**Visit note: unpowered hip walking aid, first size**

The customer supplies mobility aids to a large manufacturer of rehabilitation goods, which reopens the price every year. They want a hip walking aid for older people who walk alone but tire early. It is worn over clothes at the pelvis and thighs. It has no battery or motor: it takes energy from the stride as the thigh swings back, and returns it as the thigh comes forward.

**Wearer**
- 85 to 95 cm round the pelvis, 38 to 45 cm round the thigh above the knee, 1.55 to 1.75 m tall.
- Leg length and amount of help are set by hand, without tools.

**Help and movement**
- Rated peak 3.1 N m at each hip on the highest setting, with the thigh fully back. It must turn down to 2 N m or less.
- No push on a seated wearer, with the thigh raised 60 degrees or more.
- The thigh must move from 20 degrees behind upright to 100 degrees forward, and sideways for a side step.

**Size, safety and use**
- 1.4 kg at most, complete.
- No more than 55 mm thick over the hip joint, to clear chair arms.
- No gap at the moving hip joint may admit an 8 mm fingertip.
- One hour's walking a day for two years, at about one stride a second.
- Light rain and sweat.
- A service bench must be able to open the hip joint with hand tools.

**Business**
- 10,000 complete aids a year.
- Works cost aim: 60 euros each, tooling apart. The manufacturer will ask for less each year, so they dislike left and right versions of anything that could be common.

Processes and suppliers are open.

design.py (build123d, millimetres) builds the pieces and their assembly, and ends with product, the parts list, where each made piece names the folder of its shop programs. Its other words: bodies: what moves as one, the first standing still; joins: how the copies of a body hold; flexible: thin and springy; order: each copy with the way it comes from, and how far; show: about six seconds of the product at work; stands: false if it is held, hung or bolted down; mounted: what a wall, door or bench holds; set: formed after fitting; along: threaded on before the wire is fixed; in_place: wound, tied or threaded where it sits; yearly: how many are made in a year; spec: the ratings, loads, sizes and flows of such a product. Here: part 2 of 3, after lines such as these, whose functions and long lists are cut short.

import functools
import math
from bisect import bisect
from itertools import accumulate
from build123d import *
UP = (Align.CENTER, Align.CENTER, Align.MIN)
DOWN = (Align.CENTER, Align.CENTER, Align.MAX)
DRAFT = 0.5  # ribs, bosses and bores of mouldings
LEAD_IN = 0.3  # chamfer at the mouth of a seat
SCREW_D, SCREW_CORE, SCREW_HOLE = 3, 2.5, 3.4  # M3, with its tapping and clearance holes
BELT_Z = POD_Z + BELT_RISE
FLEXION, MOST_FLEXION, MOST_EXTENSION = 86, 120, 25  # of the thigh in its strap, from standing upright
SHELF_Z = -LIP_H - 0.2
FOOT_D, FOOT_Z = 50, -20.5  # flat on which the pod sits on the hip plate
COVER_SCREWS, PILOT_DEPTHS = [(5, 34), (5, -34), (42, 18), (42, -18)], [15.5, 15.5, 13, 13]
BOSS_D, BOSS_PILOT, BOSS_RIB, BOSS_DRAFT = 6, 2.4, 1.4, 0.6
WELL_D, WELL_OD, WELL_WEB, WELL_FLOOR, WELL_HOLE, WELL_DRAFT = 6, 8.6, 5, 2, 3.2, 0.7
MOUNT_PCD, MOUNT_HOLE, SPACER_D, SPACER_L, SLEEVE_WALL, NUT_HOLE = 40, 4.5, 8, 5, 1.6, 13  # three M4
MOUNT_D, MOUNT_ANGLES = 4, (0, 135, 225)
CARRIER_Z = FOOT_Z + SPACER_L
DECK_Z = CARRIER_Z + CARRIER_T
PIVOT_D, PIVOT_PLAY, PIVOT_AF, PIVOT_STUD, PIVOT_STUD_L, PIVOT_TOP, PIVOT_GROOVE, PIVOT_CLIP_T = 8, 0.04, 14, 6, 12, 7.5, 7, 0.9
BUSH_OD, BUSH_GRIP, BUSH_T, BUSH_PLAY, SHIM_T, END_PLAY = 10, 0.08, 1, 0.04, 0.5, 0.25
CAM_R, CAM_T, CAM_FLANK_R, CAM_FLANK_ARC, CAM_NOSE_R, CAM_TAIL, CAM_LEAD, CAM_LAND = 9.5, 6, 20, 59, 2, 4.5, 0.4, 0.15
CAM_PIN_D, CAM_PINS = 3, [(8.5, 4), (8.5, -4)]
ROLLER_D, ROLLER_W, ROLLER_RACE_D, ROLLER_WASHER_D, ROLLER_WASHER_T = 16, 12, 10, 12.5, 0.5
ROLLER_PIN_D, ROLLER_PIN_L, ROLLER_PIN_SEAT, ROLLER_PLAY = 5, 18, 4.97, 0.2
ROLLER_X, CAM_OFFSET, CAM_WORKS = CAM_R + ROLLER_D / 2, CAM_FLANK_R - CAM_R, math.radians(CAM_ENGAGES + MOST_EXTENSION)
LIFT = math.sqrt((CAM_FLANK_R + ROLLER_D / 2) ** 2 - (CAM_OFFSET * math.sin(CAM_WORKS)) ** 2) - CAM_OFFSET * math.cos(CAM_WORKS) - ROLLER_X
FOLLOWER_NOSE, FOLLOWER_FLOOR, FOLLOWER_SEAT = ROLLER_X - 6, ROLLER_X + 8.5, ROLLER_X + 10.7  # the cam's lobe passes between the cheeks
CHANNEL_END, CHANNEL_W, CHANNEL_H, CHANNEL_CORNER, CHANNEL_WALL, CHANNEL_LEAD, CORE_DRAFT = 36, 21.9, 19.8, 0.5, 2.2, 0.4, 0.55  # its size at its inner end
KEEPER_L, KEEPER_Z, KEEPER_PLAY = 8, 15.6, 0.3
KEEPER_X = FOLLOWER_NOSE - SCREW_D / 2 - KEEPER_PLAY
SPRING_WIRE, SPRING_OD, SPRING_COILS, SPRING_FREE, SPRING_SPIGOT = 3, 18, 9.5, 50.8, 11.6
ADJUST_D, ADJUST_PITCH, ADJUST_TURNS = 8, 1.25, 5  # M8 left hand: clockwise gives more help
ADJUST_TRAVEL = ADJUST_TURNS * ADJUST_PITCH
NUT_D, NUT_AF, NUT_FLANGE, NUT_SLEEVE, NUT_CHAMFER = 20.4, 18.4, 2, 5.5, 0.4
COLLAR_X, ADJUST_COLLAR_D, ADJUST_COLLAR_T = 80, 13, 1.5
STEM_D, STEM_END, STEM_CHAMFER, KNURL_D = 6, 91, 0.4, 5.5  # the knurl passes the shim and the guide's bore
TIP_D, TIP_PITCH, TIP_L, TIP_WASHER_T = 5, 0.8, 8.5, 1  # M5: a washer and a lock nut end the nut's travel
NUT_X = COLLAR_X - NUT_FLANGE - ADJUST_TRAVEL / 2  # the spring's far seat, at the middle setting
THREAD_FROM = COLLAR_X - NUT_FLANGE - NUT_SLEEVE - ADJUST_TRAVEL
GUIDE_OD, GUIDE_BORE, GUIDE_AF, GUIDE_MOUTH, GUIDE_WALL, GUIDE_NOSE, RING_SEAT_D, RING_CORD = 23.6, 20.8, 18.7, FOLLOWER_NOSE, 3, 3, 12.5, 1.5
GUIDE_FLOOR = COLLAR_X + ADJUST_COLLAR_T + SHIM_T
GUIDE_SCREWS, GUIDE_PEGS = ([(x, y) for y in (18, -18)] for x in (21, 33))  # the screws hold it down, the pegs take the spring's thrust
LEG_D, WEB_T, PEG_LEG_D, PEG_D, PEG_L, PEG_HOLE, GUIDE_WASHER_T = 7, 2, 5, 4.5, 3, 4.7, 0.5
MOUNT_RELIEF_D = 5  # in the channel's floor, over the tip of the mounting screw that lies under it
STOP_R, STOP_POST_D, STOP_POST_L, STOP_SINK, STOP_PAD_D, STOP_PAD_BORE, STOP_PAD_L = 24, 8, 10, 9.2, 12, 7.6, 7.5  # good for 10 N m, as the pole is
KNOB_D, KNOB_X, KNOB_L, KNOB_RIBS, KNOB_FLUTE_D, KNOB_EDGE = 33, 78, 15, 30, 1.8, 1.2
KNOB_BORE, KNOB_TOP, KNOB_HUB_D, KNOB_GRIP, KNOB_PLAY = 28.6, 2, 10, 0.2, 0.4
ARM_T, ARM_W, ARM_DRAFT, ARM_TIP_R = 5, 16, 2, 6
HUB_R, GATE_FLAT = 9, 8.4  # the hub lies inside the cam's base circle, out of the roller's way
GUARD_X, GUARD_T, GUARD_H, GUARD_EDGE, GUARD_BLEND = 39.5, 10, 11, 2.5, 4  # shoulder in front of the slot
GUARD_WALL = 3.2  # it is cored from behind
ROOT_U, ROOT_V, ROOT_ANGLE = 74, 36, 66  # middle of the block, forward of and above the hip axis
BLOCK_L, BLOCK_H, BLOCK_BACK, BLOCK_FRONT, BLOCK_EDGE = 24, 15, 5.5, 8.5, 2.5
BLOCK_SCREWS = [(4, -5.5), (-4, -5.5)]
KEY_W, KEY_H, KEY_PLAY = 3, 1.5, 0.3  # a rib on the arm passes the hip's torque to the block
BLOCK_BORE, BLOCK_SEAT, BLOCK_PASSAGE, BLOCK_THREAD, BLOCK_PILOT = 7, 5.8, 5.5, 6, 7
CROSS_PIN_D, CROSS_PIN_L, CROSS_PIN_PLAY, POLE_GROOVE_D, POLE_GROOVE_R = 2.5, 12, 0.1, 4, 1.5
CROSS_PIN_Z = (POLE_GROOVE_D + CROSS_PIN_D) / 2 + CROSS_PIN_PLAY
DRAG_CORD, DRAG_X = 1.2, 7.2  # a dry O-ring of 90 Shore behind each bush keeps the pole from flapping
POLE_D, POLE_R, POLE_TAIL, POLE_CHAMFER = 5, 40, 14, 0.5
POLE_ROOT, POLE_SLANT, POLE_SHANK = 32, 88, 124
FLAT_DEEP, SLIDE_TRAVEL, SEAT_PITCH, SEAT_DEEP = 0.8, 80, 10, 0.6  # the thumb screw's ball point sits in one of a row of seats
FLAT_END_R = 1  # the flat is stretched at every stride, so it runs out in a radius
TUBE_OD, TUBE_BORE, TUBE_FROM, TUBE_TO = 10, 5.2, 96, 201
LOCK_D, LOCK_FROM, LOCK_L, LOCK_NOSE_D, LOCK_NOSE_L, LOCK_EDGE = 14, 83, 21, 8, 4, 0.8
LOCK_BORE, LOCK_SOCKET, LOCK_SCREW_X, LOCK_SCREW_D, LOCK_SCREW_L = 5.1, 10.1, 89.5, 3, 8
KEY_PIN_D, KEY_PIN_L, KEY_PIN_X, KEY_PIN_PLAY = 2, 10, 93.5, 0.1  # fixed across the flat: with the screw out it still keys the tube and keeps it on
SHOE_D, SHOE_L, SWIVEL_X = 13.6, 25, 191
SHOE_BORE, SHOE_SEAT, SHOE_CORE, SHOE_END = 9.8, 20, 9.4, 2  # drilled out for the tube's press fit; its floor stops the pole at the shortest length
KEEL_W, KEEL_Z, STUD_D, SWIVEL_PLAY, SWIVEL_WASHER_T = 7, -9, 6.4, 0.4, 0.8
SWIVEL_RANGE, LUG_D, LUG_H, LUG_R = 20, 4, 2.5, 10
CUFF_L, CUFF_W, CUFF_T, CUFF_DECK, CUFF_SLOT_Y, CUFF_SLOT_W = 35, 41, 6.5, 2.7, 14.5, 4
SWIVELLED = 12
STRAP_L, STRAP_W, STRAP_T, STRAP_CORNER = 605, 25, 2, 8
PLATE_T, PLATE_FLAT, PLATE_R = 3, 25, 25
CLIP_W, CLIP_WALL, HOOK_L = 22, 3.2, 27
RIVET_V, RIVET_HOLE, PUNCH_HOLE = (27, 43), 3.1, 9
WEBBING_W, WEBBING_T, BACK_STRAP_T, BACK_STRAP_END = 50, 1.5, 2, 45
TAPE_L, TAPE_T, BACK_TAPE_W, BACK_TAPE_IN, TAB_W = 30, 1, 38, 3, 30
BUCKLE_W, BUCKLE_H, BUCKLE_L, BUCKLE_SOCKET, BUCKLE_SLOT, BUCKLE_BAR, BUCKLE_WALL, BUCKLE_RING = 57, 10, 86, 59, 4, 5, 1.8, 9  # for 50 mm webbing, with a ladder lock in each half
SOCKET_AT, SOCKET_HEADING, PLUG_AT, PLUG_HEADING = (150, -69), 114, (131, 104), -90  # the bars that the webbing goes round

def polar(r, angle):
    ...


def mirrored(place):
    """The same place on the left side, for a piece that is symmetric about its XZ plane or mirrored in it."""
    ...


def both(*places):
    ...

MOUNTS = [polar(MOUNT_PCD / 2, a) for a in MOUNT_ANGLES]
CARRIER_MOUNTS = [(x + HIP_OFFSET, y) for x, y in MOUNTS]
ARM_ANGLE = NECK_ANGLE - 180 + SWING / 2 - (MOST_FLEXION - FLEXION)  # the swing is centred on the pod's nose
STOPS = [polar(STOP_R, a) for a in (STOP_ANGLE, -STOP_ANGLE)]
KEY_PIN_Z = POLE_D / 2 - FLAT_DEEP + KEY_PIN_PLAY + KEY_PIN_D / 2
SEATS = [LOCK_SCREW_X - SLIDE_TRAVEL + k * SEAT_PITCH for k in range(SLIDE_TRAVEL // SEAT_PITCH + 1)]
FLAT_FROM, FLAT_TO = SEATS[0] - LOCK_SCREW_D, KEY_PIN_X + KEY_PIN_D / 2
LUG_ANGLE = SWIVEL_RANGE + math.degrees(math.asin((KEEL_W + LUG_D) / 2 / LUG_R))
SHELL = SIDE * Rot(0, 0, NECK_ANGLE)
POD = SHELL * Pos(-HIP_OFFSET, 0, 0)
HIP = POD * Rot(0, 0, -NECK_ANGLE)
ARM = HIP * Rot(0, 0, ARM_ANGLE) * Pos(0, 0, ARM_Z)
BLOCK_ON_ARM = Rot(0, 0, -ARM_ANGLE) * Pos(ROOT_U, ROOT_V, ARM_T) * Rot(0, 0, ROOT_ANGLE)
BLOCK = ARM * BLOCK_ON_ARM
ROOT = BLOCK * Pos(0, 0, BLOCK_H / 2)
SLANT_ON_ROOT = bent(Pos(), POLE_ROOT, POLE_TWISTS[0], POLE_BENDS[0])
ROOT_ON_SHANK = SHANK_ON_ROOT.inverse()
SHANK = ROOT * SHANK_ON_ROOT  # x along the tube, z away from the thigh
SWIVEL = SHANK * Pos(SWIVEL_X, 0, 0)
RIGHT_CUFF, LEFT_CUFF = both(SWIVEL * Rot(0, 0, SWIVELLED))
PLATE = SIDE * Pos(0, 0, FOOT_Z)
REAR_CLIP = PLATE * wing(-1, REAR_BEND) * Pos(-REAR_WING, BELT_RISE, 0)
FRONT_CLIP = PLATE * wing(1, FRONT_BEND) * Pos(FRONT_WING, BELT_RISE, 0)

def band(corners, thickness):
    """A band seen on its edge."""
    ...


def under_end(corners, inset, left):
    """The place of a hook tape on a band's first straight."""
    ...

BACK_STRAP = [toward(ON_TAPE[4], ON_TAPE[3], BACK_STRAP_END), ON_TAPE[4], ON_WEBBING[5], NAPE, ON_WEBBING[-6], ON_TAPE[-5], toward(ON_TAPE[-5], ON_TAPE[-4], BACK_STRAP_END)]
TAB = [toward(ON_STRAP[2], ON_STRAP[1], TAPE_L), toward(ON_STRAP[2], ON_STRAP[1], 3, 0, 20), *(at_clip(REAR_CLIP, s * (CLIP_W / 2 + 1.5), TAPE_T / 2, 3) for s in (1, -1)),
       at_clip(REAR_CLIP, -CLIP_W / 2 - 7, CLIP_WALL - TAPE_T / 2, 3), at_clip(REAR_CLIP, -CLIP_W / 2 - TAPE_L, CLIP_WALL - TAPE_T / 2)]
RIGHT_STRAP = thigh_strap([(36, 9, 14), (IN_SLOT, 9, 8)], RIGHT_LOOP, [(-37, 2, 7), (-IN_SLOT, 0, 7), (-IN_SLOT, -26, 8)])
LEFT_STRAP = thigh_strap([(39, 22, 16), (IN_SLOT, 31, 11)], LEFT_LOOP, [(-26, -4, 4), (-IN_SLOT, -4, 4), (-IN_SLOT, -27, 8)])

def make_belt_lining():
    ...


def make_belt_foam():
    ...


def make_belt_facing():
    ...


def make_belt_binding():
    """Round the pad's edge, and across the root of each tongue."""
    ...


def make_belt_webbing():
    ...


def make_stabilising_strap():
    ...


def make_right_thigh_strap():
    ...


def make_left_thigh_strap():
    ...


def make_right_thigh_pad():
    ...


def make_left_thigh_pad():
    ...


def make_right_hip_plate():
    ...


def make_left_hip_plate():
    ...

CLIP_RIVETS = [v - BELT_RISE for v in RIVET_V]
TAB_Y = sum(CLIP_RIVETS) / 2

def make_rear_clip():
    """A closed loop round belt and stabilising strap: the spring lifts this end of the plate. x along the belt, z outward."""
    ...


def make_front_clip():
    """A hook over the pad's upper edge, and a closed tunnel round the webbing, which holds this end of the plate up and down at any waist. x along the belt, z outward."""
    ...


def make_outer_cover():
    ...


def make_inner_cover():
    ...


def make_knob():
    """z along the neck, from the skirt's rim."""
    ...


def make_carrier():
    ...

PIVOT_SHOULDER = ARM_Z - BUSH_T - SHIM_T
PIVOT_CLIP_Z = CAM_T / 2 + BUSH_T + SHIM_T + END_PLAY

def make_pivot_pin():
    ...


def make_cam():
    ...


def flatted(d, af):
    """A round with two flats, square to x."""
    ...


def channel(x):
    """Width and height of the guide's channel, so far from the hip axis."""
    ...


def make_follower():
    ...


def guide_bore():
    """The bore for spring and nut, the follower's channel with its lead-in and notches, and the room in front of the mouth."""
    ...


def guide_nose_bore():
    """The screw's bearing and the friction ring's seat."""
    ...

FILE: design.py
def make_spring_guide():
    """A square channel on four legs, and a tube behind it, placed as it lies in the pod."""
    (x0, y), (x1, _) = GUIDE_SCREWS[0], GUIDE_PEGS[0]
    seat, end = GUIDE_FLOOR + GUIDE_WALL, GUIDE_FLOOR + GUIDE_WALL + GUIDE_NOSE
    root, (w, h) = GUIDE_OD / 2 + (GUIDE_FLOOR - CHANNEL_END) * math.tan(math.radians(CORE_DRAFT)), channel(GUIDE_MOUTH)
    with BuildPart() as guide:
        with BuildSketch():
            with Locations((CHANNEL_END + CHANNEL_WALL, 0)):
                Rectangle(CHANNEL_END, w + 2 * CHANNEL_WALL, align=(Align.MAX, Align.CENTER))
        extrude(amount=h / 2 + CHANNEL_WALL, both=True, taper=1)
        fillet(guide.edges().filter_by(Axis.X).group_by(Axis.Z)[-1], CHANNEL_WALL)
        split(bisect_by=Plane.YZ.offset(GUIDE_MOUTH))
        with BuildSketch():
            Polygon((CHANNEL_END, 0), (end, 0), (end, RING_SEAT_D / 2 + 2), (seat, RING_SEAT_D / 2 + 2), (seat - 0.1, GUIDE_OD / 2 - 1), (seat - 1, GUIDE_OD / 2), (CHANNEL_END, root), align=None)
        revolve(axis=Axis.X)
        split(bisect_by=Plane.XY.offset(DECK_Z))
        with BuildSketch():
            with Locations(((x0 + x1) / 2, 0)):
                RectangleRounded(x1 - x0 + LEG_D + 0.6, 2 * y + LEG_D + 0.6, LEG_D / 2 + 0.3)
        extrude(amount=-WEB_T, taper=1)
        with BuildSketch():
            with Locations(*GUIDE_SCREWS):
                Circle(LEG_D / 2)
            with Locations(*GUIDE_PEGS):
                Circle(PEG_LEG_D / 2)
            with Locations((x0, 0), (x1, 0)):
                Rectangle(WEB_T, 2 * y)
            with Locations(((x0 + x1) / 2, y), ((x0 + x1) / 2, -y)):
                Rectangle(x1 - x0, WEB_T)
        extrude(amount=DECK_Z, taper=1)
        with Locations(*[(x, y, DECK_Z) for x, y in GUIDE_PEGS]):
            Cylinder(PEG_D / 2, PEG_L, align=DOWN)
        chamfer(guide.edges().group_by(Axis.Z)[0], LEAD_IN)
        with BuildSketch(Plane.XY.offset(KEEPER_Z)):
            with Locations((KEEPER_X, 0)):
                Circle(BOSS_D / 2)
                Rectangle(BOSS_D, BOSS_RIB, align=(Align.MIN, Align.CENTER))
        extrude(amount=h / 2 - KEEPER_Z, taper=-BOSS_DRAFT)
        with Locations((KEEPER_X, 0, KEEPER_Z)):
            Cone(SCREW_CORE / 2 - 0.08, SCREW_CORE / 2, KEEPER_L, align=DOWN, mode=Mode.SUBTRACT)
        add(guide_bore(), mode=Mode.SUBTRACT)
        add(guide_nose_bore(), mode=Mode.SUBTRACT)
        with BuildSketch(Plane.XY.offset(DECK_Z)):
            with Locations(*GUIDE_SCREWS):
                Circle(SCREW_HOLE / 2 + 0.1)
        extrude(amount=-DECK_Z, taper=0.6, mode=Mode.SUBTRACT)
        with BuildSketch(Plane.XY.offset(DECK_Z)):  # room for the mounting screw's tip
            with Locations(CARRIER_MOUNTS[0]):
                Circle(MOUNT_RELIEF_D / 2)
        extrude(amount=CHANNEL_WALL, taper=3, mode=Mode.SUBTRACT)
    return guide.part


def make_spring():
    with BuildPart() as spring:
        Cylinder(SPRING_OD / 2, NUT_X - FOLLOWER_SEAT, align=UP)
        Hole(SPRING_OD / 2 - SPRING_WIRE)
    return spring.part


RELIEF_L, RELIEF_D, TIP_RELIEF_L, TIP_RELIEF_D, THREAD_LEAD = 2.5, 6.2, 1.3, 3.9, 0.7
TIP_END, KNURL_FROM = THREAD_FROM - TIP_L, GUIDE_FLOOR + GUIDE_WALL


def make_adjusting_screw():
    """z along the neck from the hip axis. The knob is pressed on its knurled end."""
    r, stem, tip, knurl, top = ADJUST_D / 2, STEM_D / 2, TIP_D / 2, KNURL_D / 2, COLLAR_X + ADJUST_COLLAR_T
    with BuildPart() as screw:
        with BuildSketch(Plane.XZ):
            Polygon((0, TIP_END), (tip - STEM_CHAMFER, TIP_END), (tip, TIP_END + STEM_CHAMFER), (tip, THREAD_FROM - TIP_RELIEF_L),
                    (TIP_RELIEF_D / 2, THREAD_FROM - TIP_RELIEF_L), (TIP_RELIEF_D / 2, THREAD_FROM), (r - THREAD_LEAD, THREAD_FROM), (r, THREAD_FROM + THREAD_LEAD),
                    (r, COLLAR_X - RELIEF_L), (RELIEF_D / 2, COLLAR_X - RELIEF_L), (RELIEF_D / 2, COLLAR_X), (ADJUST_COLLAR_D / 2, COLLAR_X), (ADJUST_COLLAR_D / 2, top),
                    (stem, top), (stem, KNURL_FROM - stem + knurl), (knurl, KNURL_FROM), (knurl, STEM_END - STEM_CHAMFER), (knurl - STEM_CHAMFER, STEM_END), (0, STEM_END), align=None)
        revolve(axis=Axis.Z)
    return screw.part


def make_travelling_nut():
    """The spring's seat at z = 0; its flats slide in the guide."""
    with BuildPart() as nut:
        extrude(flatted(NUT_D, NUT_AF), amount=NUT_FLANGE)
        Cylinder(SPRING_SPIGOT / 2, NUT_SLEEVE, align=DOWN)
        chamfer(nut.edges().group_by(Axis.Z)[0], NUT_CHAMFER)
        Hole(ADJUST_D / 2)
    return nut.part


def make_stop_pad():
    with BuildPart() as pad:
        Cylinder(STOP_PAD_D / 2, STOP_PAD_L, align=UP)
        Hole(STOP_PAD_BORE / 2)
    return pad.part


# ---------------------------------------------------------------- leg
def arm_outline():
    def on_block(x, y):
        p = (BLOCK_ON_ARM * Pos(x, y)).position
        return p.X, p.Y

    def knee(y, edge):
        a = on_block(0, y)
        return a[0] - (a[1] - edge) / math.tan(math.radians(ROOT_ANGLE - ARM_ANGLE)), edge

    end, half = BLOCK_L / 2 + 2, ARM_W / 2 + ARM_T / 2 * math.tan(math.radians(ARM_DRAFT))
    with BuildSketch() as outline:
        with BuildLine():
            FilletPolyline((0, -half), knee(-BLOCK_FRONT - 0.5, -half), on_block(end, -BLOCK_FRONT - 0.5), on_block(end, BLOCK_BACK), knee(BLOCK_BACK, half), (0, half), radius=[24, ARM_TIP_R, ARM_TIP_R, 8])
            Line((0, half), (0, -half))
        make_face()
        Circle(HUB_R)
        with Locations((-GATE_FLAT, 0)):  # for the gate
            Rectangle(HUB_R, ARM_W, align=(Align.MAX, Align.CENTER), mode=Mode.SUBTRACT)
        fillet(outline.vertices().filter_by(lambda v: 0 < v.X < HUB_R and abs(abs(v.Y) - half) < 0.01), 8)
    return outline.sketch


ARM_SCREWS = [tuple((BLOCK_ON_ARM * Pos(x, y)).position)[:2] for x, y in BLOCK_SCREWS]


def guard_core():
    with BuildPart() as core:
        with BuildSketch():
            with Locations((GUARD_X + GUARD_T / 2, 0)):
                RectangleRounded(GUARD_T - 2 * GUARD_WALL + 1, ARM_W - 2 * GUARD_WALL, 1.6)
        extrude(amount=ARM_T + GUARD_H - GUARD_WALL, taper=1.5 * ARM_DRAFT)
        fillet(core.edges().group_by(Axis.Z)[-1], 0.8)
    return core.part


def arm_casting():
    top, lean, reach = ARM_T + GUARD_H, GUARD_H * math.tan(math.radians(ARM_DRAFT)), 2 * ROOT_U
    with BuildPart() as arm:
        extrude(arm_outline(), amount=top + 1, dir=(0, 0, 1), taper=ARM_DRAFT)
        with BuildSketch(Plane.XZ):  # leaves the flat arm, and the shoulder with its blend
            with BuildLine():
                FilletPolyline((-reach, ARM_T), (GUARD_X, ARM_T), (GUARD_X + lean, top), (GUARD_X + GUARD_T - lean, top), (GUARD_X + GUARD_T, ARM_T), (reach, ARM_T),
                               radius=[0.8, GUARD_EDGE, GUARD_EDGE, GUARD_BLEND])
                Polyline((reach, ARM_T), (reach, 2 * top), (-reach, 2 * top), (-reach, ARM_T))
            make_face()
        extrude(amount=reach, both=True, mode=Mode.SUBTRACT)
        add(guard_core(), mode=Mode.SUBTRACT)
        with BuildSketch(Plane(BLOCK_ON_ARM)):
            SlotOverall(BLOCK_L, KEY_W)
        extrude(amount=KEY_H, taper=ARM_DRAFT)
    return arm.part


def make_right_arm():
    with BuildPart() as arm:
        add(arm_casting())
        with Locations(Rot(180, 0, 0)):
            CounterSinkHole(BUSH_OD / 2, BUSH_OD / 2 + LEAD_IN, counter_sink_angle=90)
        with Locations(*CAM_PINS):
            Hole(CAM_PIN_D / 2)
        with Locations(*ARM_SCREWS):
            Hole(SCREW_HOLE / 2)
    return arm.part


def make_left_arm():
    with BuildPart() as arm:
        add(mirror(make_right_arm(), Plane.XZ, mode=Mode.PRIVATE))
    return arm.part


def block_section():
    with BuildSketch() as section:
        with BuildLine():
            FilletPolyline((-BLOCK_FRONT, 0), (BLOCK_BACK, 0), (BLOCK_BACK, BLOCK_H), (-BLOCK_FRONT, BLOCK_H), radius=[0.5, 0.5, BLOCK_EDGE, BLOCK_EDGE], close=True)
        make_face()
        RectangleRounded(KEY_W + KEY_PLAY, 2 * (KEY_H + KEY_PLAY), 0.4, mode=Mode.SUBTRACT)
    return section.sketch


def make_root_block():
    """The face that lies on the arm is z = 0; the pole runs along x."""
    with BuildPart() as block:
        extrude(Plane.YZ * block_section(), amount=BLOCK_L / 2, both=True)
        with Locations(*[Pos(s * BLOCK_L / 2, 0, BLOCK_H / 2) * Rot(0, s * 90, 0) for s in (1, -1)]):
            Hole(BLOCK_PASSAGE / 2, BLOCK_L / 2)
            CounterSinkHole(BLOCK_BORE / 2, BLOCK_BORE / 2 + LEAD_IN, BLOCK_SEAT, counter_sink_angle=90)
            with Locations((0, 0, -BLOCK_SEAT)):  # the drill's point
                Cone(0, BLOCK_BORE / 2, BLOCK_BORE / 2 / math.tan(math.radians(59)), align=DOWN, mode=Mode.SUBTRACT)
        with Locations(Pos(0, 0, BLOCK_H / 2 + CROSS_PIN_Z) * Rot(90, 0, 0)):
            Hole(CROSS_PIN_D / 2)
        with Locations(*BLOCK_SCREWS):
            Cylinder(SCREW_D / 2, BLOCK_THREAD, align=UP, mode=Mode.SUBTRACT)
            Cylinder(SCREW_CORE / 2, BLOCK_PILOT, align=UP, mode=Mode.SUBTRACT)
    return block.part


def make_right_pole():
    """The shank runs along x from the end of the second bend, its flat toward +z."""
    start = ROOT_ON_SHANK * Pos(-POLE_TAIL, 0, 0)
    slant = ROOT_ON_SHANK * SLANT_ON_ROOT
    with BuildPart() as pole:
        with BuildLine():
            root = Line(start.position, (ROOT_ON_SHANK * Pos(POLE_ROOT, 0, 0)).position)
            TangentArc(root @ 1, slant.position, tangent=root % 1)
            middle = Line(slant.position, (slant * Pos(POLE_SLANT, 0, 0)).position)
            TangentArc(middle @ 1, (0, 0, 0), tangent=middle % 1)
            Line((0, 0, 0), (POLE_SHANK, 0, 0))
        with BuildSketch(Plane(start.position, z_dir=root % 0)):
            Circle(POLE_D / 2)
        sweep()
        chamfer([e for f in pole.faces().filter_by(GeomType.PLANE) for e in f.edges()], POLE_CHAMFER)
        with BuildSketch(Plane.XZ):  # the flat
            with Locations(((FLAT_FROM + FLAT_TO) / 2, POLE_D / 2 - FLAT_DEEP)):
                RectangleRounded(FLAT_TO - FLAT_FROM, POLE_D, FLAT_END_R, align=(Align.CENTER, Align.MIN))
        extrude(amount=POLE_D / 2, both=True, mode=Mode.SUBTRACT)
        with Locations((0, 0, POLE_D / 2 - FLAT_DEEP)):  # 300 MPa in the first seat at the greatest help
            with Locations(*[(x, 0, LOCK_SCREW_D / 2 - SEAT_DEEP) for x in SEATS]):
                Sphere(LOCK_SCREW_D / 2, mode=Mode.SUBTRACT)
        with BuildSketch(Plane(ROOT_ON_SHANK)):  # 200 MPa in the groove at the greatest help
            with Locations(Pos(0, POLE_GROOVE_D / 2 + POLE_GROOVE_R) * Rot(0, 0, 90)):
                Circle(POLE_GROOVE_R)
        revolve(axis=Axis(start.position, root % 0), mode=Mode.SUBTRACT)
    return pole.part


def make_left_pole():
    with BuildPart() as pole:
        add(mirror(make_right_pole(), Plane.XZ, mode=Mode.PRIVATE))
    return pole.part


def make_telescopic_tube():
    with BuildPart() as tube:
        Cylinder(TUBE_OD / 2, TUBE_TO - TUBE_FROM, align=UP)
        Hole(TUBE_BORE / 2)
        with BuildSketch(Plane.XZ):  # takes the point of the swivel's screw
            with Locations((0, SWIVEL_X - TUBE_FROM)):
                Circle(BOSS_PILOT / 2)
        extrude(amount=TUBE_OD, mode=Mode.SUBTRACT)
    return tube.part


def make_lock_collar():
    """z along the tube from the nose; the thumb screw lies toward +y."""
    seat, r = TUBE_FROM - LOCK_FROM, LOCK_SOCKET / 2
    with BuildPart() as collar:
        with BuildSketch(Plane.XZ):
            Polygon((LOCK_BORE / 2 + LEAD_IN, 0), (LOCK_NOSE_D / 2, 0), (LOCK_D / 2, LOCK_NOSE_L), (LOCK_D / 2, LOCK_L - LOCK_EDGE), (LOCK_D / 2 - LOCK_EDGE, LOCK_L),
                    (r + LEAD_IN, LOCK_L), (r, LOCK_L - LEAD_IN), (r, seat), (LOCK_BORE / 2, seat), (LOCK_BORE / 2, LEAD_IN), align=None)
        revolve(axis=Axis.Z)
        with BuildSketch(Plane.XZ):
            with Locations((0, LOCK_SCREW_X - LOCK_FROM)):
                Circle(LOCK_SCREW_D / 2)
        extrude(amount=-LOCK_D, mode=Mode.SUBTRACT)
        with Locations(Pos(0, KEY_PIN_Z, KEY_PIN_X - LOCK_FROM) * Rot(0, 90, 0)):
            Hole(KEY_PIN_D / 2)
    return collar.part


SHOE_FROM = TUBE_TO - SHOE_SEAT - SWIVEL_X
SHOE_TO = SHOE_FROM + SHOE_L
STUD_Z = KEEL_Z - CUFF_DECK - 0.3


def shoe_socket():
    with BuildPart() as socket:
        with BuildSketch(Plane.YZ.offset(SHOE_FROM)):
            Circle(SHOE_CORE / 2)
        extrude(amount=SHOE_L - SHOE_END, taper=1.2 * DRAFT)
    return socket.part


def shoe_moulding():
    with BuildPart() as shoe:
        with BuildSketch():
            Polygon((SHOE_FROM, 0), (SHOE_TO, 0), (SHOE_TO - 0.1, SHOE_D / 2 - 1.5), (SHOE_TO - 1.5, SHOE_D / 2), (SHOE_FROM + 0.5, SHOE_D / 2), (SHOE_FROM, SHOE_D / 2 - 0.5), align=None)
        revolve(axis=Axis.X)
        with BuildSketch(Plane.XY.offset(KEEL_Z)):
            RectangleRounded(-2 * SHOE_FROM - 1.6, KEEL_W, 1)
        extrude(amount=-KEEL_Z - 2, taper=-1)
        with BuildSketch(Plane.XY.offset(KEEL_Z)):
            Circle(STUD_D / 2)
        extrude(amount=STUD_Z - KEEL_Z)
        with Locations((0, 0, STUD_Z)):
            Cone(BOSS_PILOT / 2, BOSS_PILOT / 2 - 0.1, -STUD_Z - TUBE_OD / 2 + 1, align=UP, mode=Mode.SUBTRACT)
        add(shoe_socket(), mode=Mode.SUBTRACT)
    return shoe.part


def make_tube_shoe():
    """Pressed on the tube, which runs along x. The strap plate swivels on its stud, about z; the screw's point pins the tube."""
    with BuildPart() as shoe:
        add(shoe_moulding())
        with Locations(Pos(SHOE_FROM, 0, 0) * Rot(0, -90, 0)):
            CounterSinkHole(SHOE_BORE / 2, SHOE_BORE / 2 + LEAD_IN, SHOE_SEAT, counter_sink_angle=90)
    return shoe.part


def make_strap_plate():
    """Its upper face is z = 0; the thigh lies below."""
    with BuildPart() as plate:
        with BuildSketch():
            RectangleRounded(CUFF_L, CUFF_W, 6)
            with Locations((0, CUFF_SLOT_Y), (0, -CUFF_SLOT_Y)):
                RectangleRounded(STRAP_W + 2, CUFF_SLOT_W, 1.2, mode=Mode.SUBTRACT)  # for 25 mm webbing
        extrude(amount=-CUFF_T, taper=1)
        fillet(plate.edges().group_by(Axis.Z)[0], 1)
        with BuildSketch(Plane.XY.offset(-CUFF_DECK)):  # hides the screw's head
            RectangleRounded(CUFF_L - 2 * CUFF_DECK, 2 * (CUFF_SLOT_Y - CUFF_DECK) - CUFF_SLOT_W, 1)
        extrude(amount=-CUFF_T, taper=-2, mode=Mode.SUBTRACT)
        with BuildSketch():
            with Locations(*[polar(LUG_R, a + s * LUG_ANGLE) for a in (0, 180) for s in (1, -1)]):
                Circle(LUG_D / 2)
        extrude(amount=LUG_H)
        Hole((STUD_D + SWIVEL_PLAY) / 2)
    return plate.part


# ---------------------------------------------------------------- standard parts
def make_screw(d, length, head_d, head_h, key=None, point=None):
    """A button head with a hexagon socket, or a pan head with a cross recess. point: the taper of a tapping screw."""
    with BuildPart() as screw:
        Cylinder(head_d / 2, head_h, align=UP)
        fillet(screw.edges().group_by(Axis.Z)[-1], head_h * (0.8 if key else 0.45))
        with BuildSketch(Plane.XZ):
            Polygon((0, 0), (0, -length), (0.1 * d if point else 0.375 * d, -length), (d / 2, (point or d / 8) - length), (d / 2, 0), align=None)
        revolve(axis=Axis.Z)
        with BuildSketch(Plane.XY.offset(head_h)):
            if key:
                RegularPolygon(key / 2, 6, major_radius=False)
            else:
                Rectangle(d, 0.7)
                Rectangle(0.7, d)
        extrude(amount=-0.6 * head_h, mode=Mode.SUBTRACT)
    return screw.part


def make_countersunk_screw(d, length, key):
    with BuildPart() as screw:
        with BuildSketch(Plane.XZ):
            Polygon((0, 0), (0, -length), (0.4 * d, -length), (d / 2, 0.1 * d - length), (d / 2, -0.62 * d), (1.12 * d, 0), align=None)
        revolve(axis=Axis.Z)
        with BuildSketch():
            RegularPolygon(key / 2, 6, major_radius=False)
        extrude(amount=-0.4 * d, mode=Mode.SUBTRACT)
    return screw.part


def make_ring(bore, outside, thickness):
    with BuildPart() as ring:
        Cylinder(outside / 2, thickness, align=UP)
        Hole(bore / 2)
    return ring.part


def make_roller_inner_ring():
    """With its needles and both side washers."""
    with BuildPart() as ring:
        Cylinder(ROLLER_RACE_D / 2 - 0.05, ROLLER_W)
        with Locations(*[(0, 0, side * (ROLLER_W - ROLLER_WASHER_T + 0.05) / 2) for side in (1, -1)]):
            Cylinder(ROLLER_WASHER_D / 2, ROLLER_WASHER_T - 0.05)
        Hole(ROLLER_PIN_D / 2)
    return ring.part


def make_lock_nut(d, af, hexagon, height):
    with BuildPart() as nut:
        with BuildSketch():
            RegularPolygon(af / 2, 6, major_radius=False)
        extrude(amount=hexagon)
        Cylinder(0.47 * af, height, align=UP)
        Hole(d / 2)
    return nut.part


def make_e_clip(groove, outside, thickness):
    with BuildPart() as clip:
        with BuildSketch():
            Circle(outside / 2)
            Circle(groove / 2, mode=Mode.SUBTRACT)
            Polygon((0, -0.38 * groove), (outside, -0.55 * groove), (outside, 0.55 * groove), (0, 0.38 * groove), align=None, mode=Mode.SUBTRACT)
        extrude(amount=thickness)
    return clip.part


def make_dowel(d, length):
    with BuildPart() as pin:
        Cylinder(d / 2, length, align=UP)
        chamfer(pin.edges().filter_by(GeomType.CIRCLE), d / 10)
    return pin.part


def make_spring_pin(d, length):
    with BuildPart() as pin:
        Cylinder(d / 2, length, align=DOWN)
        chamfer(pin.edges().filter_by(GeomType.CIRCLE), 0.1 * d)
        Hole(0.3 * d)
        with Locations((d / 2, 0, 0)):
            Box(d, 0.12 * d, length, align=DOWN, mode=Mode.SUBTRACT)
    return pin.part


def make_flanged_bush(bore, outside, length, flange):
    """With the bore that it has once it is pressed in."""
    with BuildPart() as bush:
        Cylinder((outside + BUSH_GRIP) / 2, length - BUSH_T, align=DOWN)
        chamfer(bush.edges().group_by(Axis.Z)[0], 0.4)
        Cylinder(flange / 2, BUSH_T, align=UP)
        Hole(bore / 2)
    return bush.part


def make_o_ring(bore, cord):
    with BuildPart() as ring:
        Torus((bore + cord) / 2, cord / 2)
    return ring.part


def make_rivet():
    """Semi-tubular 3 x 8, as set."""
    grip = PLATE_T + CLIP_WALL
    with BuildPart() as rivet:
        Cylinder(2.75, 0.9, align=UP)
        fillet(rivet.edges().group_by(Axis.Z)[-1], 0.7)
        Cylinder(1.5, grip, align=DOWN)
        with Locations((0, 0, -grip)):
            Cylinder(2.25, 0.5, align=DOWN)
            Cylinder(1.05, 1.2, mode=Mode.SUBTRACT)
    return rivet.part


def make_hook_tape(width):
    with BuildPart() as tape:
        Box(TAPE_L, TAPE_T, width)
    return tape.part


def make_anchor_tab():
    """Hook tape, its hooks toward the body."""
    with BuildPart() as tab:
        extrude(band(TAB, TAPE_T), amount=TAB_W / 2, both=True)
        with Locations(*[Pos(0, 0, -BELT_Z - TAB_Y) * REAR_CLIP * Pos(0, y) for y in CLIP_RIVETS]):
            Hole(RIVET_HOLE / 2)
    return tab.part


def make_thumb_screw():
    """A nylon patch on its thread keeps it from working loose."""
    with BuildPart() as screw:
        Cylinder(6, 2.5, align=UP)
        chamfer(screw.edges().filter_by(GeomType.CIRCLE), 0.3)
        with PolarLocations(6, 34):
            Box(0.6, 0.6, 2.5, rotation=(0, 0, 45), align=UP, mode=Mode.SUBTRACT)
        Cylinder(LOCK_SCREW_D / 2, LOCK_SCREW_L - LOCK_SCREW_D / 2, align=DOWN)
        with Locations((0, 0, LOCK_SCREW_D / 2 - LOCK_SCREW_L)):
            Sphere(LOCK_SCREW_D / 2)
    return screw.part


BUCKLE_DEEP = BUCKLE_SOCKET - 2.6 * BUCKLE_BAR - 2 * BUCKLE_SLOT


def make_buckle_socket():
    with BuildPart() as socket:
        with BuildSketch():
            with Locations((-BUCKLE_SOCKET / 2, 0)):
                RectangleRounded(BUCKLE_SOCKET, BUCKLE_W, 0.1 * BUCKLE_W)
            with Locations(*[(-BUCKLE_RING - 0.45 * (BUCKLE_DEEP - BUCKLE_RING), s * BUCKLE_W * 0.62) for s in (-1, 1)]):  # finger bays
                Ellipse(0.42 * (BUCKLE_DEEP - BUCKLE_RING), 0.27 * BUCKLE_W, mode=Mode.SUBTRACT)
        extrude(amount=BUCKLE_H)
        with BuildSketch(Plane.XZ):
            Polygon((0, 0), (0, BUCKLE_H), (-BUCKLE_DEEP * 0.7, BUCKLE_H), (-BUCKLE_SOCKET, 0.72 * BUCKLE_H), (-BUCKLE_SOCKET, 0.28 * BUCKLE_H), (-BUCKLE_DEEP * 0.7, 0), align=None)
        extrude(amount=BUCKLE_W, both=True, mode=Mode.INTERSECT)
        with Locations((-BUCKLE_DEEP / 2, 0, BUCKLE_H / 2)):
            Box(BUCKLE_DEEP, 0.84 * BUCKLE_W, BUCKLE_H - 2 * BUCKLE_WALL, mode=Mode.SUBTRACT)
        with Locations((-BUCKLE_RING - 0.43 * (BUCKLE_DEEP - BUCKLE_RING), 0, BUCKLE_H / 2)):
            Box(0.86 * (BUCKLE_DEEP - BUCKLE_RING), BUCKLE_W + 1, BUCKLE_H - 2 * BUCKLE_WALL, mode=Mode.SUBTRACT)
        with Locations(*[(-BUCKLE_SOCKET + BUCKLE_BAR + BUCKLE_SLOT / 2 + k * (BUCKLE_BAR + BUCKLE_SLOT), 0) for k in (0, 1)]):
            Box(BUCKLE_SLOT, WEBBING_W + 1, 3 * BUCKLE_H, mode=Mode.SUBTRACT)
    return socket.part


def make_buckle_plug():
    tip, base = BUCKLE_DEEP - 1, BUCKLE_L - BUCKLE_SOCKET
    arm, thick = 0.42 * BUCKLE_W - 0.2, 0.09 * BUCKLE_W
    with BuildPart() as plug:
        with BuildSketch(Plane.XY.offset(BUCKLE_WALL + 0.2)):
            for side in (-1, 1):  # prongs
                with BuildLine():
                    Polyline((1, side * (arm - thick)), (1, side * arm), (-BUCKLE_RING - 0.2, side * arm), (-BUCKLE_RING - 0.2, side * BUCKLE_W / 2))
                    Spline((-BUCKLE_RING - 0.2, side * BUCKLE_W / 2), (-0.5 * (BUCKLE_RING + tip), side * 0.47 * BUCKLE_W), (-tip, side * 0.24 * BUCKLE_W))
                    Polyline((-tip, side * 0.24 * BUCKLE_W), (-tip, side * 0.17 * BUCKLE_W), (-0.5 * (BUCKLE_RING + tip), side * (arm - thick)), (1, side * (arm - thick)))
                make_face()
            with Locations((1 - tip * 0.42, 0)):
                Rectangle(tip * 0.84, 0.12 * BUCKLE_W)
        extrude(amount=BUCKLE_H - 2 * BUCKLE_WALL - 0.4)
        with BuildSketch(Plane.XZ):
            Polygon((0.1, 0), (0.1, BUCKLE_H), (0.2 * base, BUCKLE_H), (base, 0.7 * BUCKLE_H), (base, 0.3 * BUCKLE_H), (0.2 * base, 0), align=None)
        extrude(amount=BUCKLE_W / 2, both=True)
        fillet(plug.edges().group_by(Axis.X)[-1].filter_by(Axis.Z), 0.1 * BUCKLE_W)
        with Locations(*[(base - BUCKLE_BAR - BUCKLE_SLOT / 2 - k * (BUCKLE_BAR + BUCKLE_SLOT), 0) for k in (0, 1)]):
            Box(BUCKLE_SLOT, WEBBING_W + 1, 3 * BUCKLE_H, mode=Mode.SUBTRACT)
    return plug.part


if __name__ == "__main__":
    OVER = Rot(180, 0, 0)
    ALONG = Rot(0, 90, 0) * Rot(0, 0, 90)  # z along x, y up z
    SLIT_UP = Rot(90, 0, 0) * Rot(0, 0, 90)  # a spring pin along y, its slit toward +z
    BAND = Pos(0, 0, BELT_Z)
    CAM = HIP * Rot(0, 0, ARM_ANGLE)
    RIGHT_BAND, LEFT_BAND = RIGHT_CUFF * ALONG, LEFT_CUFF * Rot(0, 0, 180) * ALONG

    def at(piece, *places):
        """A copy at each place on the right side, then on the left."""
        return [place * piece for place in both(*places)]

    def axial(piece, z, *turn):
        return [place * ALONG * Pos(0, 0, z) * Rot(*turn) * piece for place in both(POD)]

    def on_shank(piece, x):
        return [place * Pos(x, 0, 0) * ALONG * piece for place in both(SHANK)]

    cam, block = make_cam(), make_root_block()
    assembly = Compound(children=[
        BAND * make_belt_lining(),  # Belt lining-1
        BAND * make_belt_foam(),  # Belt foam-1
        BAND * make_belt_facing(),  # Belt facing-1
        BAND * make_belt_binding(),  # Belt binding-1
        BAND * make_belt_webbing(),  # Belt webbing-1
        BAND * make_stabilising_strap(),  # Stabilising strap-1
        *[BAND * turn * under_end(BACK_STRAP, BACK_TAPE_IN, -(BACK_STRAP_T + TAPE_T) / 2) * piece for piece in [make_hook_tape(BACK_TAPE_W)] for turn in (Pos(), OVER)],  # Back hook tape
        *[BAND * Pos(0, 0, TAB_Y) * turn * piece for piece in [make_anchor_tab()] for turn in (Pos(), OVER)],  # Anchor tab
        BAND * Pos(*SOCKET_AT) * Rot(0, 0, SOCKET_HEADING) * Rot(90, 0, 0) * Pos(BUCKLE_SOCKET - 1.5 * BUCKLE_BAR - BUCKLE_SLOT, 0, -BUCKLE_H / 2) * make_buckle_socket(),  # Buckle socket-1
        BAND * Pos(*PLUG_AT) * Rot(0, 0, PLUG_HEADING + 180) * Rot(90, 0, 0) * Pos(BUCKLE_SOCKET - BUCKLE_L + 1.5 * BUCKLE_BAR + BUCKLE_SLOT, 0, -BUCKLE_H / 2) * make_buckle_plug(),  # Buckle plug-1
        PLATE * make_right_hip_plate(),  # Right hip plate-1
        mirrored(PLATE) * make_left_hip_plate(),  # Left hip plate-1
        *[place * turn * piece for piece in [make_rear_clip()] for place, turn in zip(both(REAR_CLIP), (Pos(), Rot(0, 0, 180)))],  # Rear clip

        *[place * turn * piece for piece in [make_front_clip()] for place, turn in zip(both(FRONT_CLIP), (Pos(), Rot(0, 0, 180)))],  # Front clip
        *at(make_rivet(), *[clip * Pos(0, y, PLATE_T) for clip in (REAR_CLIP, FRONT_CLIP) for y in CLIP_RIVETS]),  # Clip rivet
        *at(make_screw(4, 12, 7.6, 2.2, 2.5), *[SHELL * Pos(x, y, FOOT_Z - PLATE_T) * OVER for x, y in MOUNTS]),  # Mounting screw
        *at(make_ring(4.3, SPACER_D, SPACER_L), *[SHELL * Pos(x, y, FOOT_Z) for x, y in MOUNTS]),  # Spacer
        *at(make_inner_cover(), SHELL),  # Inner cover
        *at(make_outer_cover(), SHELL),  # Outer cover
        *at(make_screw(2.9, 13, 5.5, 2.4, point=2.3), *[SHELL * Pos(x, y, SHELF_Z - WELL_FLOOR) * OVER for x, y in COVER_SCREWS]),  # Cover screw
        *at(make_carrier(), POD * Pos(0, 0, CARRIER_Z)),  # Carrier
        *at(make_pivot_pin(), POD),  # Pivot pin
        *at(make_lock_nut(PIVOT_STUD, 10, 5.2, 7), POD * Pos(0, 0, CARRIER_Z) * OVER),  # Pivot nut
        *at(make_ring(PIVOT_D + 0.08, 14, SHIM_T), POD * Pos(0, 0, PIVOT_SHOULDER), POD * Pos(0, 0, PIVOT_CLIP_Z - SHIM_T)),  # Thrust washer
        *at(make_e_clip(PIVOT_GROOVE, 14, PIVOT_CLIP_T), POD * Pos(0, 0, PIVOT_CLIP_Z)),  # Pivot clip
        *at(make_ring(MOUNT_D, STOP_POST_D, STOP_POST_L), *[POD * Pos(x, y, DECK_Z) for x, y in STOPS]),  # Stop post
        *at(make_countersunk_screw(MOUNT_D, 12, 2.5), *[POD * Pos(x, y, CARRIER_Z + STOP_SINK / 2 - 1.12 * MOUNT_D) * OVER for x, y in STOPS]),  # Stop screw
        *at(make_stop_pad(), *[POD * Pos(x, y, DECK_Z) for x, y in STOPS]),  # Stop pad
        *at(make_spring_guide(), POD),  # Spring guide
        *at(make_ring(3.2, 7, GUIDE_WASHER_T), *[POD * Pos(x, y, 0) for x, y in GUIDE_SCREWS]),  # Guide washer
        *at(make_screw(3, 16, 5.6, 2.4), *[POD * Pos(x, y, GUIDE_WASHER_T) for x, y in GUIDE_SCREWS]),  # Guide screw
        *at(make_screw(SCREW_D, KEEPER_L, 5.6, 2.1), POD * Pos(KEEPER_X, 0, KEEPER_Z)),  # Keeper screw
        *axial(make_follower(), 0),  # Follower
        *at(make_dowel(ROLLER_PIN_D, ROLLER_PIN_L), POD * Pos(ROLLER_X, 0, -ROLLER_PIN_L / 2)),  # Roller pin
        *at(make_roller_inner_ring(), POD * Pos(ROLLER_X, 0, 0)),  # Roller inner ring
        *at(make_ring(ROLLER_RACE_D, ROLLER_D, ROLLER_W - 2 * ROLLER_WASHER_T), POD * Pos(ROLLER_X, 0, ROLLER_WASHER_T - ROLLER_W / 2)),  # Roller outer ring
        *axial(make_spring(), FOLLOWER_SEAT),  # Spring
        *axial(make_travelling_nut(), NUT_X, 0, 0, 90),  # Travelling nut
        *axial(make_adjusting_screw(), 0),  # Adjusting screw
        *axial(make_ring(5.3, 10, TIP_WASHER_T), THREAD_FROM - TIP_WASHER_T),  # Tip washer
        *axial(make_lock_nut(TIP_D, 8, 4.7, 6.2), THREAD_FROM - TIP_WASHER_T, 180, 0, 0),  # Tip nut
        *axial(make_ring(6.06, 12, SHIM_T), GUIDE_FLOOR - SHIM_T),  # Screw washer
        *axial(make_o_ring(KNOB_HUB_D, RING_CORD), GUIDE_FLOOR + GUIDE_WALL + RING_CORD + 0.15),  # Friction ring
        *axial(make_knob(), KNOB_X),  # Knob
        ARM * make_right_arm(),  # Right arm-1
        mirrored(ARM) * make_left_arm(),  # Left arm-1
        CAM * cam,  # Cam-1
        mirrored(CAM) * OVER * cam,  # Cam-2
        *at(make_spring_pin(CAM_PIN_D, 10), *[CAM * Pos(x, y, CAM_T / 2) for x, y in CAM_PINS]),  # Cam pin
        *at(make_flanged_bush(PIVOT_D + BUSH_PLAY, BUSH_OD, 5.5, 15), ARM * OVER, POD * Pos(0, 0, CAM_T / 2)),  # Pivot bush
        BLOCK * block,  # Root block-1
        mirrored(BLOCK) * Rot(0, 0, 180) * block,  # Root block-2
        *at(make_screw(3, 10, 5.7, 1.65, 2), *[BLOCK * Pos(x, y, -ARM_T) * OVER for x, y in BLOCK_SCREWS]),  # Block screw
        *at(make_flanged_bush(POLE_D + BUSH_PLAY, BLOCK_BORE, 5, 11), *[ROOT * Pos(s * BLOCK_L / 2, 0, 0) * Rot(0, s * 90, 0) for s in (1, -1)]),  # Root bush
        *at(make_o_ring(POLE_D, DRAG_CORD), *[ROOT * Pos(s * DRAG_X, 0, 0) * Rot(0, 90, 0) for s in (1, -1)]),  # Drag ring
        SHANK * make_right_pole(),  # Right pole-1
        mirrored(SHANK) * make_left_pole(),  # Left pole-1
        *at(make_spring_pin(CROSS_PIN_D, CROSS_PIN_L), ROOT * Pos(0, (BLOCK_BACK - BLOCK_FRONT) / 2, CROSS_PIN_Z) * SLIT_UP * Pos(0, 0, CROSS_PIN_L / 2)),  # Cross pin
        *on_shank(make_telescopic_tube(), TUBE_FROM),  # Telescopic tube
        *on_shank(make_lock_collar(), LOCK_FROM),  # Lock collar
        *at(make_spring_pin(KEY_PIN_D, KEY_PIN_L), SHANK * Pos(KEY_PIN_X, 0, KEY_PIN_Z) * SLIT_UP * Pos(0, 0, KEY_PIN_L / 2)),  # Key pin
        *at(make_thumb_screw(), SHANK * Pos(LOCK_SCREW_X, 0, POLE_D / 2 - FLAT_DEEP - SEAT_DEEP + LOCK_SCREW_L)),  # Thumb screw
        *at(make_tube_shoe(), SWIVEL),  # Tube shoe
        *[cuff * Pos(0, 0, KEEL_Z) * piece for piece in [make_strap_plate()] for cuff in (RIGHT_CUFF, LEFT_CUFF)],  # Strap plate
        *at(make_ring(3.2, 9, SWIVEL_WASHER_T), SWIVEL * Pos(0, 0, STUD_Z) * OVER),  # Swivel washer
        *at(make_screw(2.9, 9.5, 5.5, 2.4, point=2.3), SWIVEL * Pos(0, 0, STUD_Z - SWIVEL_WASHER_T) * OVER),  # Swivel screw
        RIGHT_BAND * make_right_thigh_strap(),  # Right thigh strap-1
        LEFT_BAND * make_left_thigh_strap(),  # Left thigh strap-1
        RIGHT_BAND * make_right_thigh_pad(),  # Right thigh pad-1
        LEFT_BAND * make_left_thigh_pad(),  # Left thigh pad-1
        *[place * under_end(strap, STRAP_CORNER, (STRAP_T + TAPE_T) / 2) * piece for piece in [make_hook_tape(STRAP_W)] for place, strap in ((RIGHT_BAND, RIGHT_STRAP), (LEFT_BAND, LEFT_STRAP))],  # Thigh hook tape
    ])


def spot(place, x=0.0, y=0.0, z=0.0):
    return [round(v, 4) for v in (place * Pos(x, y, z)).position]


def way(place, x, y, z):
    return [round(v, 6) for v in (place * Pos(x, y, z)).position - place.position]


def thread(male, d, pitch, start, end):
    return {"male": male, "d": d, "pitch": pitch, "from": list(start), "to": list(end)}


def made(name, material, finish, **more):
    return {name: {"folder": name.lower().replace(" ", "_"), "material": material, "finish": finish, **more}}


def one_side(n):
    """Bodies, joins, joints and steps of assembly of the right (1) or left (2) side."""
    Hand, hand, turn = (("Right", "right", 1), ("Left", "left", -1))[n - 1]
    hip, pod, root, shank, swivel, *clips = (both(place)[n - 1] for place in (HIP, POD, ROOT, SHANK, SWIVEL, REAR_CLIP, FRONT_CLIP))
    one, own = (lambda piece: f"{piece}-{n}"), (lambda piece: f"{Hand} {piece}-1")
    some = lambda piece, count: [f"{piece}-{(n - 1) * count + k + 1}" for k in range(count)]
    name = lambda word: f"{hand} {word}"
    outward, inward, neck, nose = way(pod, 0, 0, 1), way(pod, 0, 0, -1), way(pod, 1, 0, 0), way(pod, -1, 0, 0)
    tip, across, above, below = way(shank, 1, 0, 0), way(shank, 0, 1, 0), way(shank, 0, 0, 1), way(shank, 0, 0, -1)
    put = lambda copies, *source: {"put": copies if isinstance(copies, list) else [copies], **dict(zip(("from", "travel"), source))}
    group = lambda word, *steps: {"group": name(word), "steps": list(steps)}
    built = lambda word, *source: put("@" + name(word), *source)
    rivets, pads, posts, washers = some("Clip rivet", 4), some("Stop pad", 2), some("Stop post", 2), some("Thrust washer", 2)
    cam_pins, pivot_bushes, root_bushes, drag_rings = some("Cam pin", 2), some("Pivot bush", 2), some("Root bush", 2), some("Drag ring", 2)
    swivelled = turn * SWIVELLED
    return {
        "bodies": {
            name("arm"): [own("arm"), one("Cam"), *cam_pins, *pivot_bushes, one("Root block"), *some("Block screw", 2), *root_bushes, *drag_rings, one("Cross pin")],
            name("pole"): [own("pole")],
            name("tube"): [one(p) for p in ("Telescopic tube", "Lock collar", "Key pin", "Tube shoe", "Swivel washer", "Swivel screw")],
            name("thumb screw"): [one("Thumb screw")],
            name("cuff"): [one("Strap plate"), own("thigh strap"), own("thigh pad"), one("Thigh hook tape")],
            name("knob"): [one(p) for p in ("Knob", "Adjusting screw", "Tip washer", "Tip nut")],
            name("nut"): [one("Travelling nut")],
            name("follower"): [one(p) for p in ("Follower", "Roller pin", "Roller inner ring")],
            name("roller"): [one("Roller outer ring")]},
        "joins": [
            [one("Friction ring"), one("Spring guide"), "press"], *[[ring, one("Root block"), "press"] for ring in drag_rings],
            *[[rivet, own("hip plate"), "stake"] for rivet in rivets], *[[rivet, one(clip), "stake"] for rivet, clip in zip(rivets, ("Rear clip",) * 2 + ("Front clip",) * 2)],
            *[[pad, post, "press"] for pad, post in zip(pads, posts)],
            [one("Pivot clip"), one("Pivot pin"), "snap"], [one("Knob"), one("Adjusting screw"), "press"],
            [one("Roller pin"), one("Follower"), "press"], [one("Roller inner ring"), one("Roller pin"), "press"],
            *[[pin, host, "press"] for pin in cam_pins for host in (one("Cam"), own("arm"))],
            [pivot_bushes[0], own("arm"), "press"], [pivot_bushes[1], one("Cam"), "press"], *[[bush, one("Root block"), "press"] for bush in root_bushes],
            [one("Cross pin"), one("Root block"), "press"], [one("Key pin"), one("Lock collar"), "press"],
            [one("Lock collar"), one("Telescopic tube"), "glue"], [one("Tube shoe"), one("Telescopic tube"), "press"],
            [one("Thigh hook tape"), own("thigh strap"), "sew"], [own("thigh pad"), own("thigh strap"), "sew"], [one("Back hook tape"), "Stabilising strap-1", "sew"],
            [own("thigh strap"), one("Strap plate"), "sew"],  # its eye is sewn shut round the plate's bar
            [one("Back hook tape"), "Belt webbing-1", "sew"], [one("Anchor tab"), "Stabilising strap-1", "sew"]],
        "joints": [
            {"name": name("hip"), "type": "hinge", "on": "belt", "moves": name("arm"), "at": spot(hip), "axis": way(hip, 0, 0, turn),
             "range": [-FLEXION - MOST_EXTENSION, MOST_FLEXION - FLEXION], "holds_by": "posed", "lifted": True},  # it swings with the thigh; let go, it sinks until the cam carries it
            {"name": name("pole root"), "type": "hinge", "on": name("arm"), "moves": name("pole"), "at": spot(root), "axis": way(root, -turn, 0, 0),
             "after": {name("hip"): MOST_FLEXION - FLEXION}, "holds_by": [drag_rings[0], own("pole")]},
            {"name": name("length"), "type": "slide", "on": name("pole"), "moves": name("tube"), "at": spot(shank, LOCK_SCREW_X), "axis": tip,
             "range": [-SLIDE_TRAVEL, 0], "after": {name("lock"): 540}, "holds_by": [one("Lock collar"), own("pole")]},  # the thumb screw presses them together, its ball point in a seat
            {"name": name("lock"), "type": "screw", "on": name("tube"), "moves": name("thumb screw"), "at": spot(shank, LOCK_SCREW_X), "axis": above,
             "pitch": 0.5, "range": [0, 360 * 12], "comes_out": True},
            {"name": name("swivel"), "type": "hinge", "on": name("tube"), "moves": name("cuff"), "at": spot(swivel, z=KEEL_Z), "axis": above,
             "range": [-SWIVEL_RANGE - swivelled, SWIVEL_RANGE - swivelled], "holds_by": "load"},
            {"name": name("knob"), "type": "hinge", "on": "belt", "moves": name("knob"), "at": spot(pod, GUIDE_FLOOR), "axis": nose,
             "range": [-180 * ADJUST_TURNS, 180 * ADJUST_TURNS], "holds_by": [one("Friction ring"), one("Knob")]},
            {"name": name("preload"), "type": "slide", "on": "belt", "moves": name("nut"), "at": spot(pod, NUT_X), "axis": nose, "range": [-ADJUST_TRAVEL / 2, ADJUST_TRAVEL / 2]},
            {"name": name("follower"), "type": "slide", "on": "belt", "moves": name("follower"), "at": spot(pod, ROLLER_X), "axis": neck, "range": [0, round(LIFT, 1)]},
            {"name": name("roller"), "type": "hinge", "on": name("follower"), "moves": name("roller"), "at": spot(pod, ROLLER_X), "axis": outward}],
        "stops": [
            {"joint": name("hip"), "at": -FLEXION - MOST_EXTENSION, "between": [own("arm"), pads[0]]},
            {"joint": name("hip"), "at": MOST_FLEXION - FLEXION, "between": [own("arm"), pads[1]]},
            {"joint": name("length"), "at": -SLIDE_TRAVEL, "between": [one("Tube shoe"), own("pole")]},
            {"joint": name("length"), "at": 0, "between": [one("Key pin"), own("pole")]},
            *[{"joint": name("swivel"), "at": end * SWIVEL_RANGE - swivelled, "between": [one("Strap plate"), one("Tube shoe")]} for end in (-1, 1)],
            {"joint": name("preload"), "at": -ADJUST_TRAVEL / 2, "between": [one("Travelling nut"), one("Adjusting screw")]},
            {"joint": name("preload"), "at": ADJUST_TRAVEL / 2, "between": [one("Travelling nut"), one("Tip washer")]}],
        "couples": [{"follows": name("preload"), "drive": name("knob"), "ratio": ADJUST_PITCH / 360, "between": [one("Travelling nut"), one("Adjusting screw")], "left": True}],
        "followers": [{"joint": name("follower"), "between": [one("Roller outer ring"), one("Cam")], "toward": -1}],
        "springs": [{"copy": one("Spring"), "from": [name("follower"), spot(pod, FOLLOWER_SEAT)], "to": [name("nut"), spot(pod, NUT_X)]}],
        "tools": [{"on": one("Strap plate"), "at": spot(swivel, z=KEEL_Z), "payload_kg": 0}],
        "work": [{"drive": name("knob"), "by": "hand", "out": name("preload"), "travel": ADJUST_TRAVEL, "newtons": 250}],
        "loads": [{"joint": name("hip"), "newton_metres": 3.1}, {"joint": name("length"), "newtons": 100},
                  {"on": one("Strap plate"), "newtons": 11, "way": below, "at": spot(swivel, z=KEEL_Z)}],
        "order": [
            group("lever", put(own("arm")), put(one("Cam"), outward, 20), put(cam_pins, outward, 15), put(pivot_bushes[0], inward, 10), put(pivot_bushes[1], outward, 10)),
            group("tappet", put(one("Follower")), put([one("Roller inner ring"), one("Roller outer ring")], nose, 20), put(one("Roller pin"), outward, 25)),
            group("adjuster", put(one("Adjusting screw")), put(one("Travelling nut"), nose, 30), put(one("Tip washer"), nose, 15), put(one("Tip nut"), nose, 15), put(one("Screw washer"), neck, 15)),
            group("cartridge", put(one("Spring guide")), built("adjuster", nose, 90), put(one("Friction ring"), neck, 10), put(one("Knob"), neck, 20),
                  put(one("Spring"), nose, 70), built("tappet", nose, 30), put(one("Keeper screw"), outward, 15)),  # with the knob backed off, 25 N push the follower home
            group("works", put(one("Carrier")), put(posts, outward, 10), put(some("Stop screw", 2), inward, 20), put(pads, outward, 15),
                  put(one("Pivot pin"), outward, 15), put(one("Pivot nut"), inward, 15),
                  put(washers[0], outward, 25), built("lever", outward, 25), put(washers[1], outward, 10), put(one("Pivot clip"), nose, 15),
                  built("cartridge", outward, 30), put(some("Guide washer", 2), outward, 15), put(some("Guide screw", 2), outward, 20)),
            group("root", put(one("Root block")), *[put(piece, way(root, end, 0, 0), 10) for end, *pair in zip((1, -1), drag_rings, root_bushes) for piece in pair],
                  put(own("pole"), way(root, 1, 0, 0), 35), put(one("Cross pin"), way(root, 0, turn, 0), 20)),
            group("end", put(one("Telescopic tube")), put(one("Lock collar"), way(shank, -1, 0, 0), 15), put(one("Tube shoe"), tip, 30),
                  put(one("Strap plate"), below, 10), put(one("Swivel washer"), below, 10), put(one("Swivel screw"), below, 15)),
            group("strap", put(own("thigh strap")), *[{"put": [patch], "in_place": "tied"} for patch in (own("thigh pad"), one("Thigh hook tape"))]),  # laid on and sewn
            group("side", put(own("hip plate")), put(one("Anchor tab"), way(clips[0], 0, 0, -1), 20), put(one("Rear clip"), way(clips[0], 0, 0, -1), 20), put(one("Front clip"), way(clips[1], 0, 0, -1), 20),
                  put(rivets[:2], way(clips[0], 0, 0, 1), 10), put(rivets[2:], way(clips[1], 0, 0, 1), 10),
                  put(one("Inner cover"), outward, 10), put(some("Spacer", 3), outward, 25), built("works", outward, 30), put(some("Mounting screw", 3), inward, 20),
                  put(one("Outer cover"), outward, 20), put(some("Cover screw", 4), inward, 45),
                  built("root", outward, 20), put(some("Block screw", 2), inward, 15), built("end", tip, 45), put(one("Key pin"), across, 15), put(one("Thumb screw"), above, 10),
                  {**built("strap"), "in_place": "threaded"})]}


RIGHT, LEFT = one_side(1), one_side(2)
AHEAD, BEHIND = 35 - FLEXION, -20 - FLEXION  # the ends of a long stride
BUCKLE = {"bought": "dual-adjust side-release buckle 50 mm, acetal, black", "material": "pom", "finish": "black plastic"}
ROLLER = {"bought": "yoke track roller NATR5-PP, sealed needle bearing 5 x 16 x 12", "material": "bearing steel 100Cr6, hardened", "finish": "steel"}
BLUE, CLOTH, BLACK = "#4d8fcf plastic", "black fabric", "#26262a paint"
product = {
    "name": "Passive hip walking aid",
    "yearly": 10000,
    "pieces": {
        **made("Belt lining", "fabric", CLOTH), **made("Belt foam", "foam", "black foam"), **made("Belt facing", "fabric", CLOTH),
        **made("Belt webbing", "fabric", CLOTH), **made("Stabilising strap", "fabric", CLOTH),
        **made("Right thigh strap", "fabric", CLOTH), **made("Left thigh strap", "fabric", CLOTH),
        **made("Right thigh pad", "fabric", CLOTH), **made("Left thigh pad", "fabric", CLOTH),
        **made("Right hip plate", "aluminium 5052-H32", BLACK), **made("Left hip plate", "aluminium 5052-H32", BLACK),
        **made("Rear clip", "acetal (POM)", "black plastic"), **made("Front clip", "acetal (POM)", "black plastic"),
        **made("Inner cover", "PP", BLUE), **made("Outer cover", "PP", BLUE), **made("Knob", "PP", BLUE),
        **made("Carrier", "mild steel S235", "zinc steel"),
        **made("Pivot pin", "cold-heading steel C10C", "zinc steel"),
        **made("Cam", "sintered steel", "blackened steel"),
        **made("Follower", "acetal (POM)", "white plastic"), **made("Spring guide", "PA6-GF30", "black plastic"),
        **made("Spring", "spring steel", "steel"), **made("Stop pad", "TPU", "black rubber"),
        **made("Adjusting screw", "free-cutting steel 11SMnPb30", "zinc steel", threads=[thread(True, ADJUST_D, ADJUST_PITCH, (0, 0, THREAD_FROM), (0, 0, COLLAR_X - RELIEF_L)),
                                                                                         thread(True, TIP_D, TIP_PITCH, (0, 0, TIP_END), (0, 0, THREAD_FROM - TIP_RELIEF_L))]),
        **made("Travelling nut", "brass C360", "brass", threads=[thread(False, ADJUST_D, ADJUST_PITCH, (0, 0, -NUT_SLEEVE), (0, 0, NUT_FLANGE))]),
        **made("Right arm", "aluminium A380", BLACK), **made("Left arm", "aluminium A380", BLACK),
        **made("Root block", "aluminium 6063-T6", "black anodised"),
        **made("Right pole", "spring steel", "black zinc flake"), **made("Left pole", "spring steel", "black zinc flake"),
        **made("Telescopic tube", "aluminium 6063-T6", "black anodised"), **made("Lock collar", "aluminium 6061-T6", "black anodised"),
        **made("Tube shoe", "PA6", "black plastic"), **made("Strap plate", "acetal (POM)", "black plastic"),
        "Belt binding": {"bought": "polyester binding tape 25 mm, black, 1.7 m", "material": "fabric", "finish": CLOTH, "grams": 12},
        "Back hook tape": {"bought": "sew-on hook tape 38 mm, nylon, black, 30 long", "material": "fabric", "finish": CLOTH, "grams": 0.4},
        "Thigh hook tape": {"bought": "sew-on hook tape 25 mm, nylon, black, 30 long", "material": "fabric", "finish": CLOTH, "grams": 0.3},
        "Anchor tab": {"bought": "hook tape 30 mm, nylon, black, 100 long", "material": "fabric", "finish": CLOTH, "grams": 1},
        "Buckle socket": {**BUCKLE, "grams": 14}, "Buckle plug": {**BUCKLE, "grams": 10.8},
        "Clip rivet": {"bought": "semi-tubular rivet 3 x 8, oval head, steel, grips 6.2", "material": "steel", "finish": "blackened steel", "grams": 0.48, "set": True},
        "Mounting screw": {"bought": "ISO7380 M4x12", "finish": "blackened steel"},
        "Spacer": {"bought": "aluminium round spacer M4 x 5, plain, outside 8", "material": "aluminium", "finish": "aluminium", "grams": 0.48},
        "Cover screw": {"bought": "TAPPING 2.9x13"}, "Pivot nut": {"bought": "ISO7040 M6"}, "Pivot clip": {"bought": "DIN6799 7"},
        "Thrust washer": {"bought": "shim ring 8 x 14 x 0.5, steel, DIN 988", "material": "steel strip, cold rolled", "finish": "steel", "grams": 0.41},
        "Stop post": {"bought": "aluminium round spacer M4 x 10, threaded, outside 8", "material": "aluminium", "finish": "aluminium", "grams": 1.08,
                      "threads": [thread(False, MOUNT_D, 0.7, (0, 0, 0), (0, 0, STOP_POST_L))]},
        "Stop screw": {"bought": "ISO10642 M4x12"}, "Tip washer": {"bought": "ISO7089 M5"}, "Tip nut": {"bought": "ISO7040 M5"},
        "Guide washer": {"bought": "ISO7089 M3"}, "Guide screw": {"bought": "ISO7045 M3x16"}, "Roller pin": {"bought": "ISO2338 5x18"},
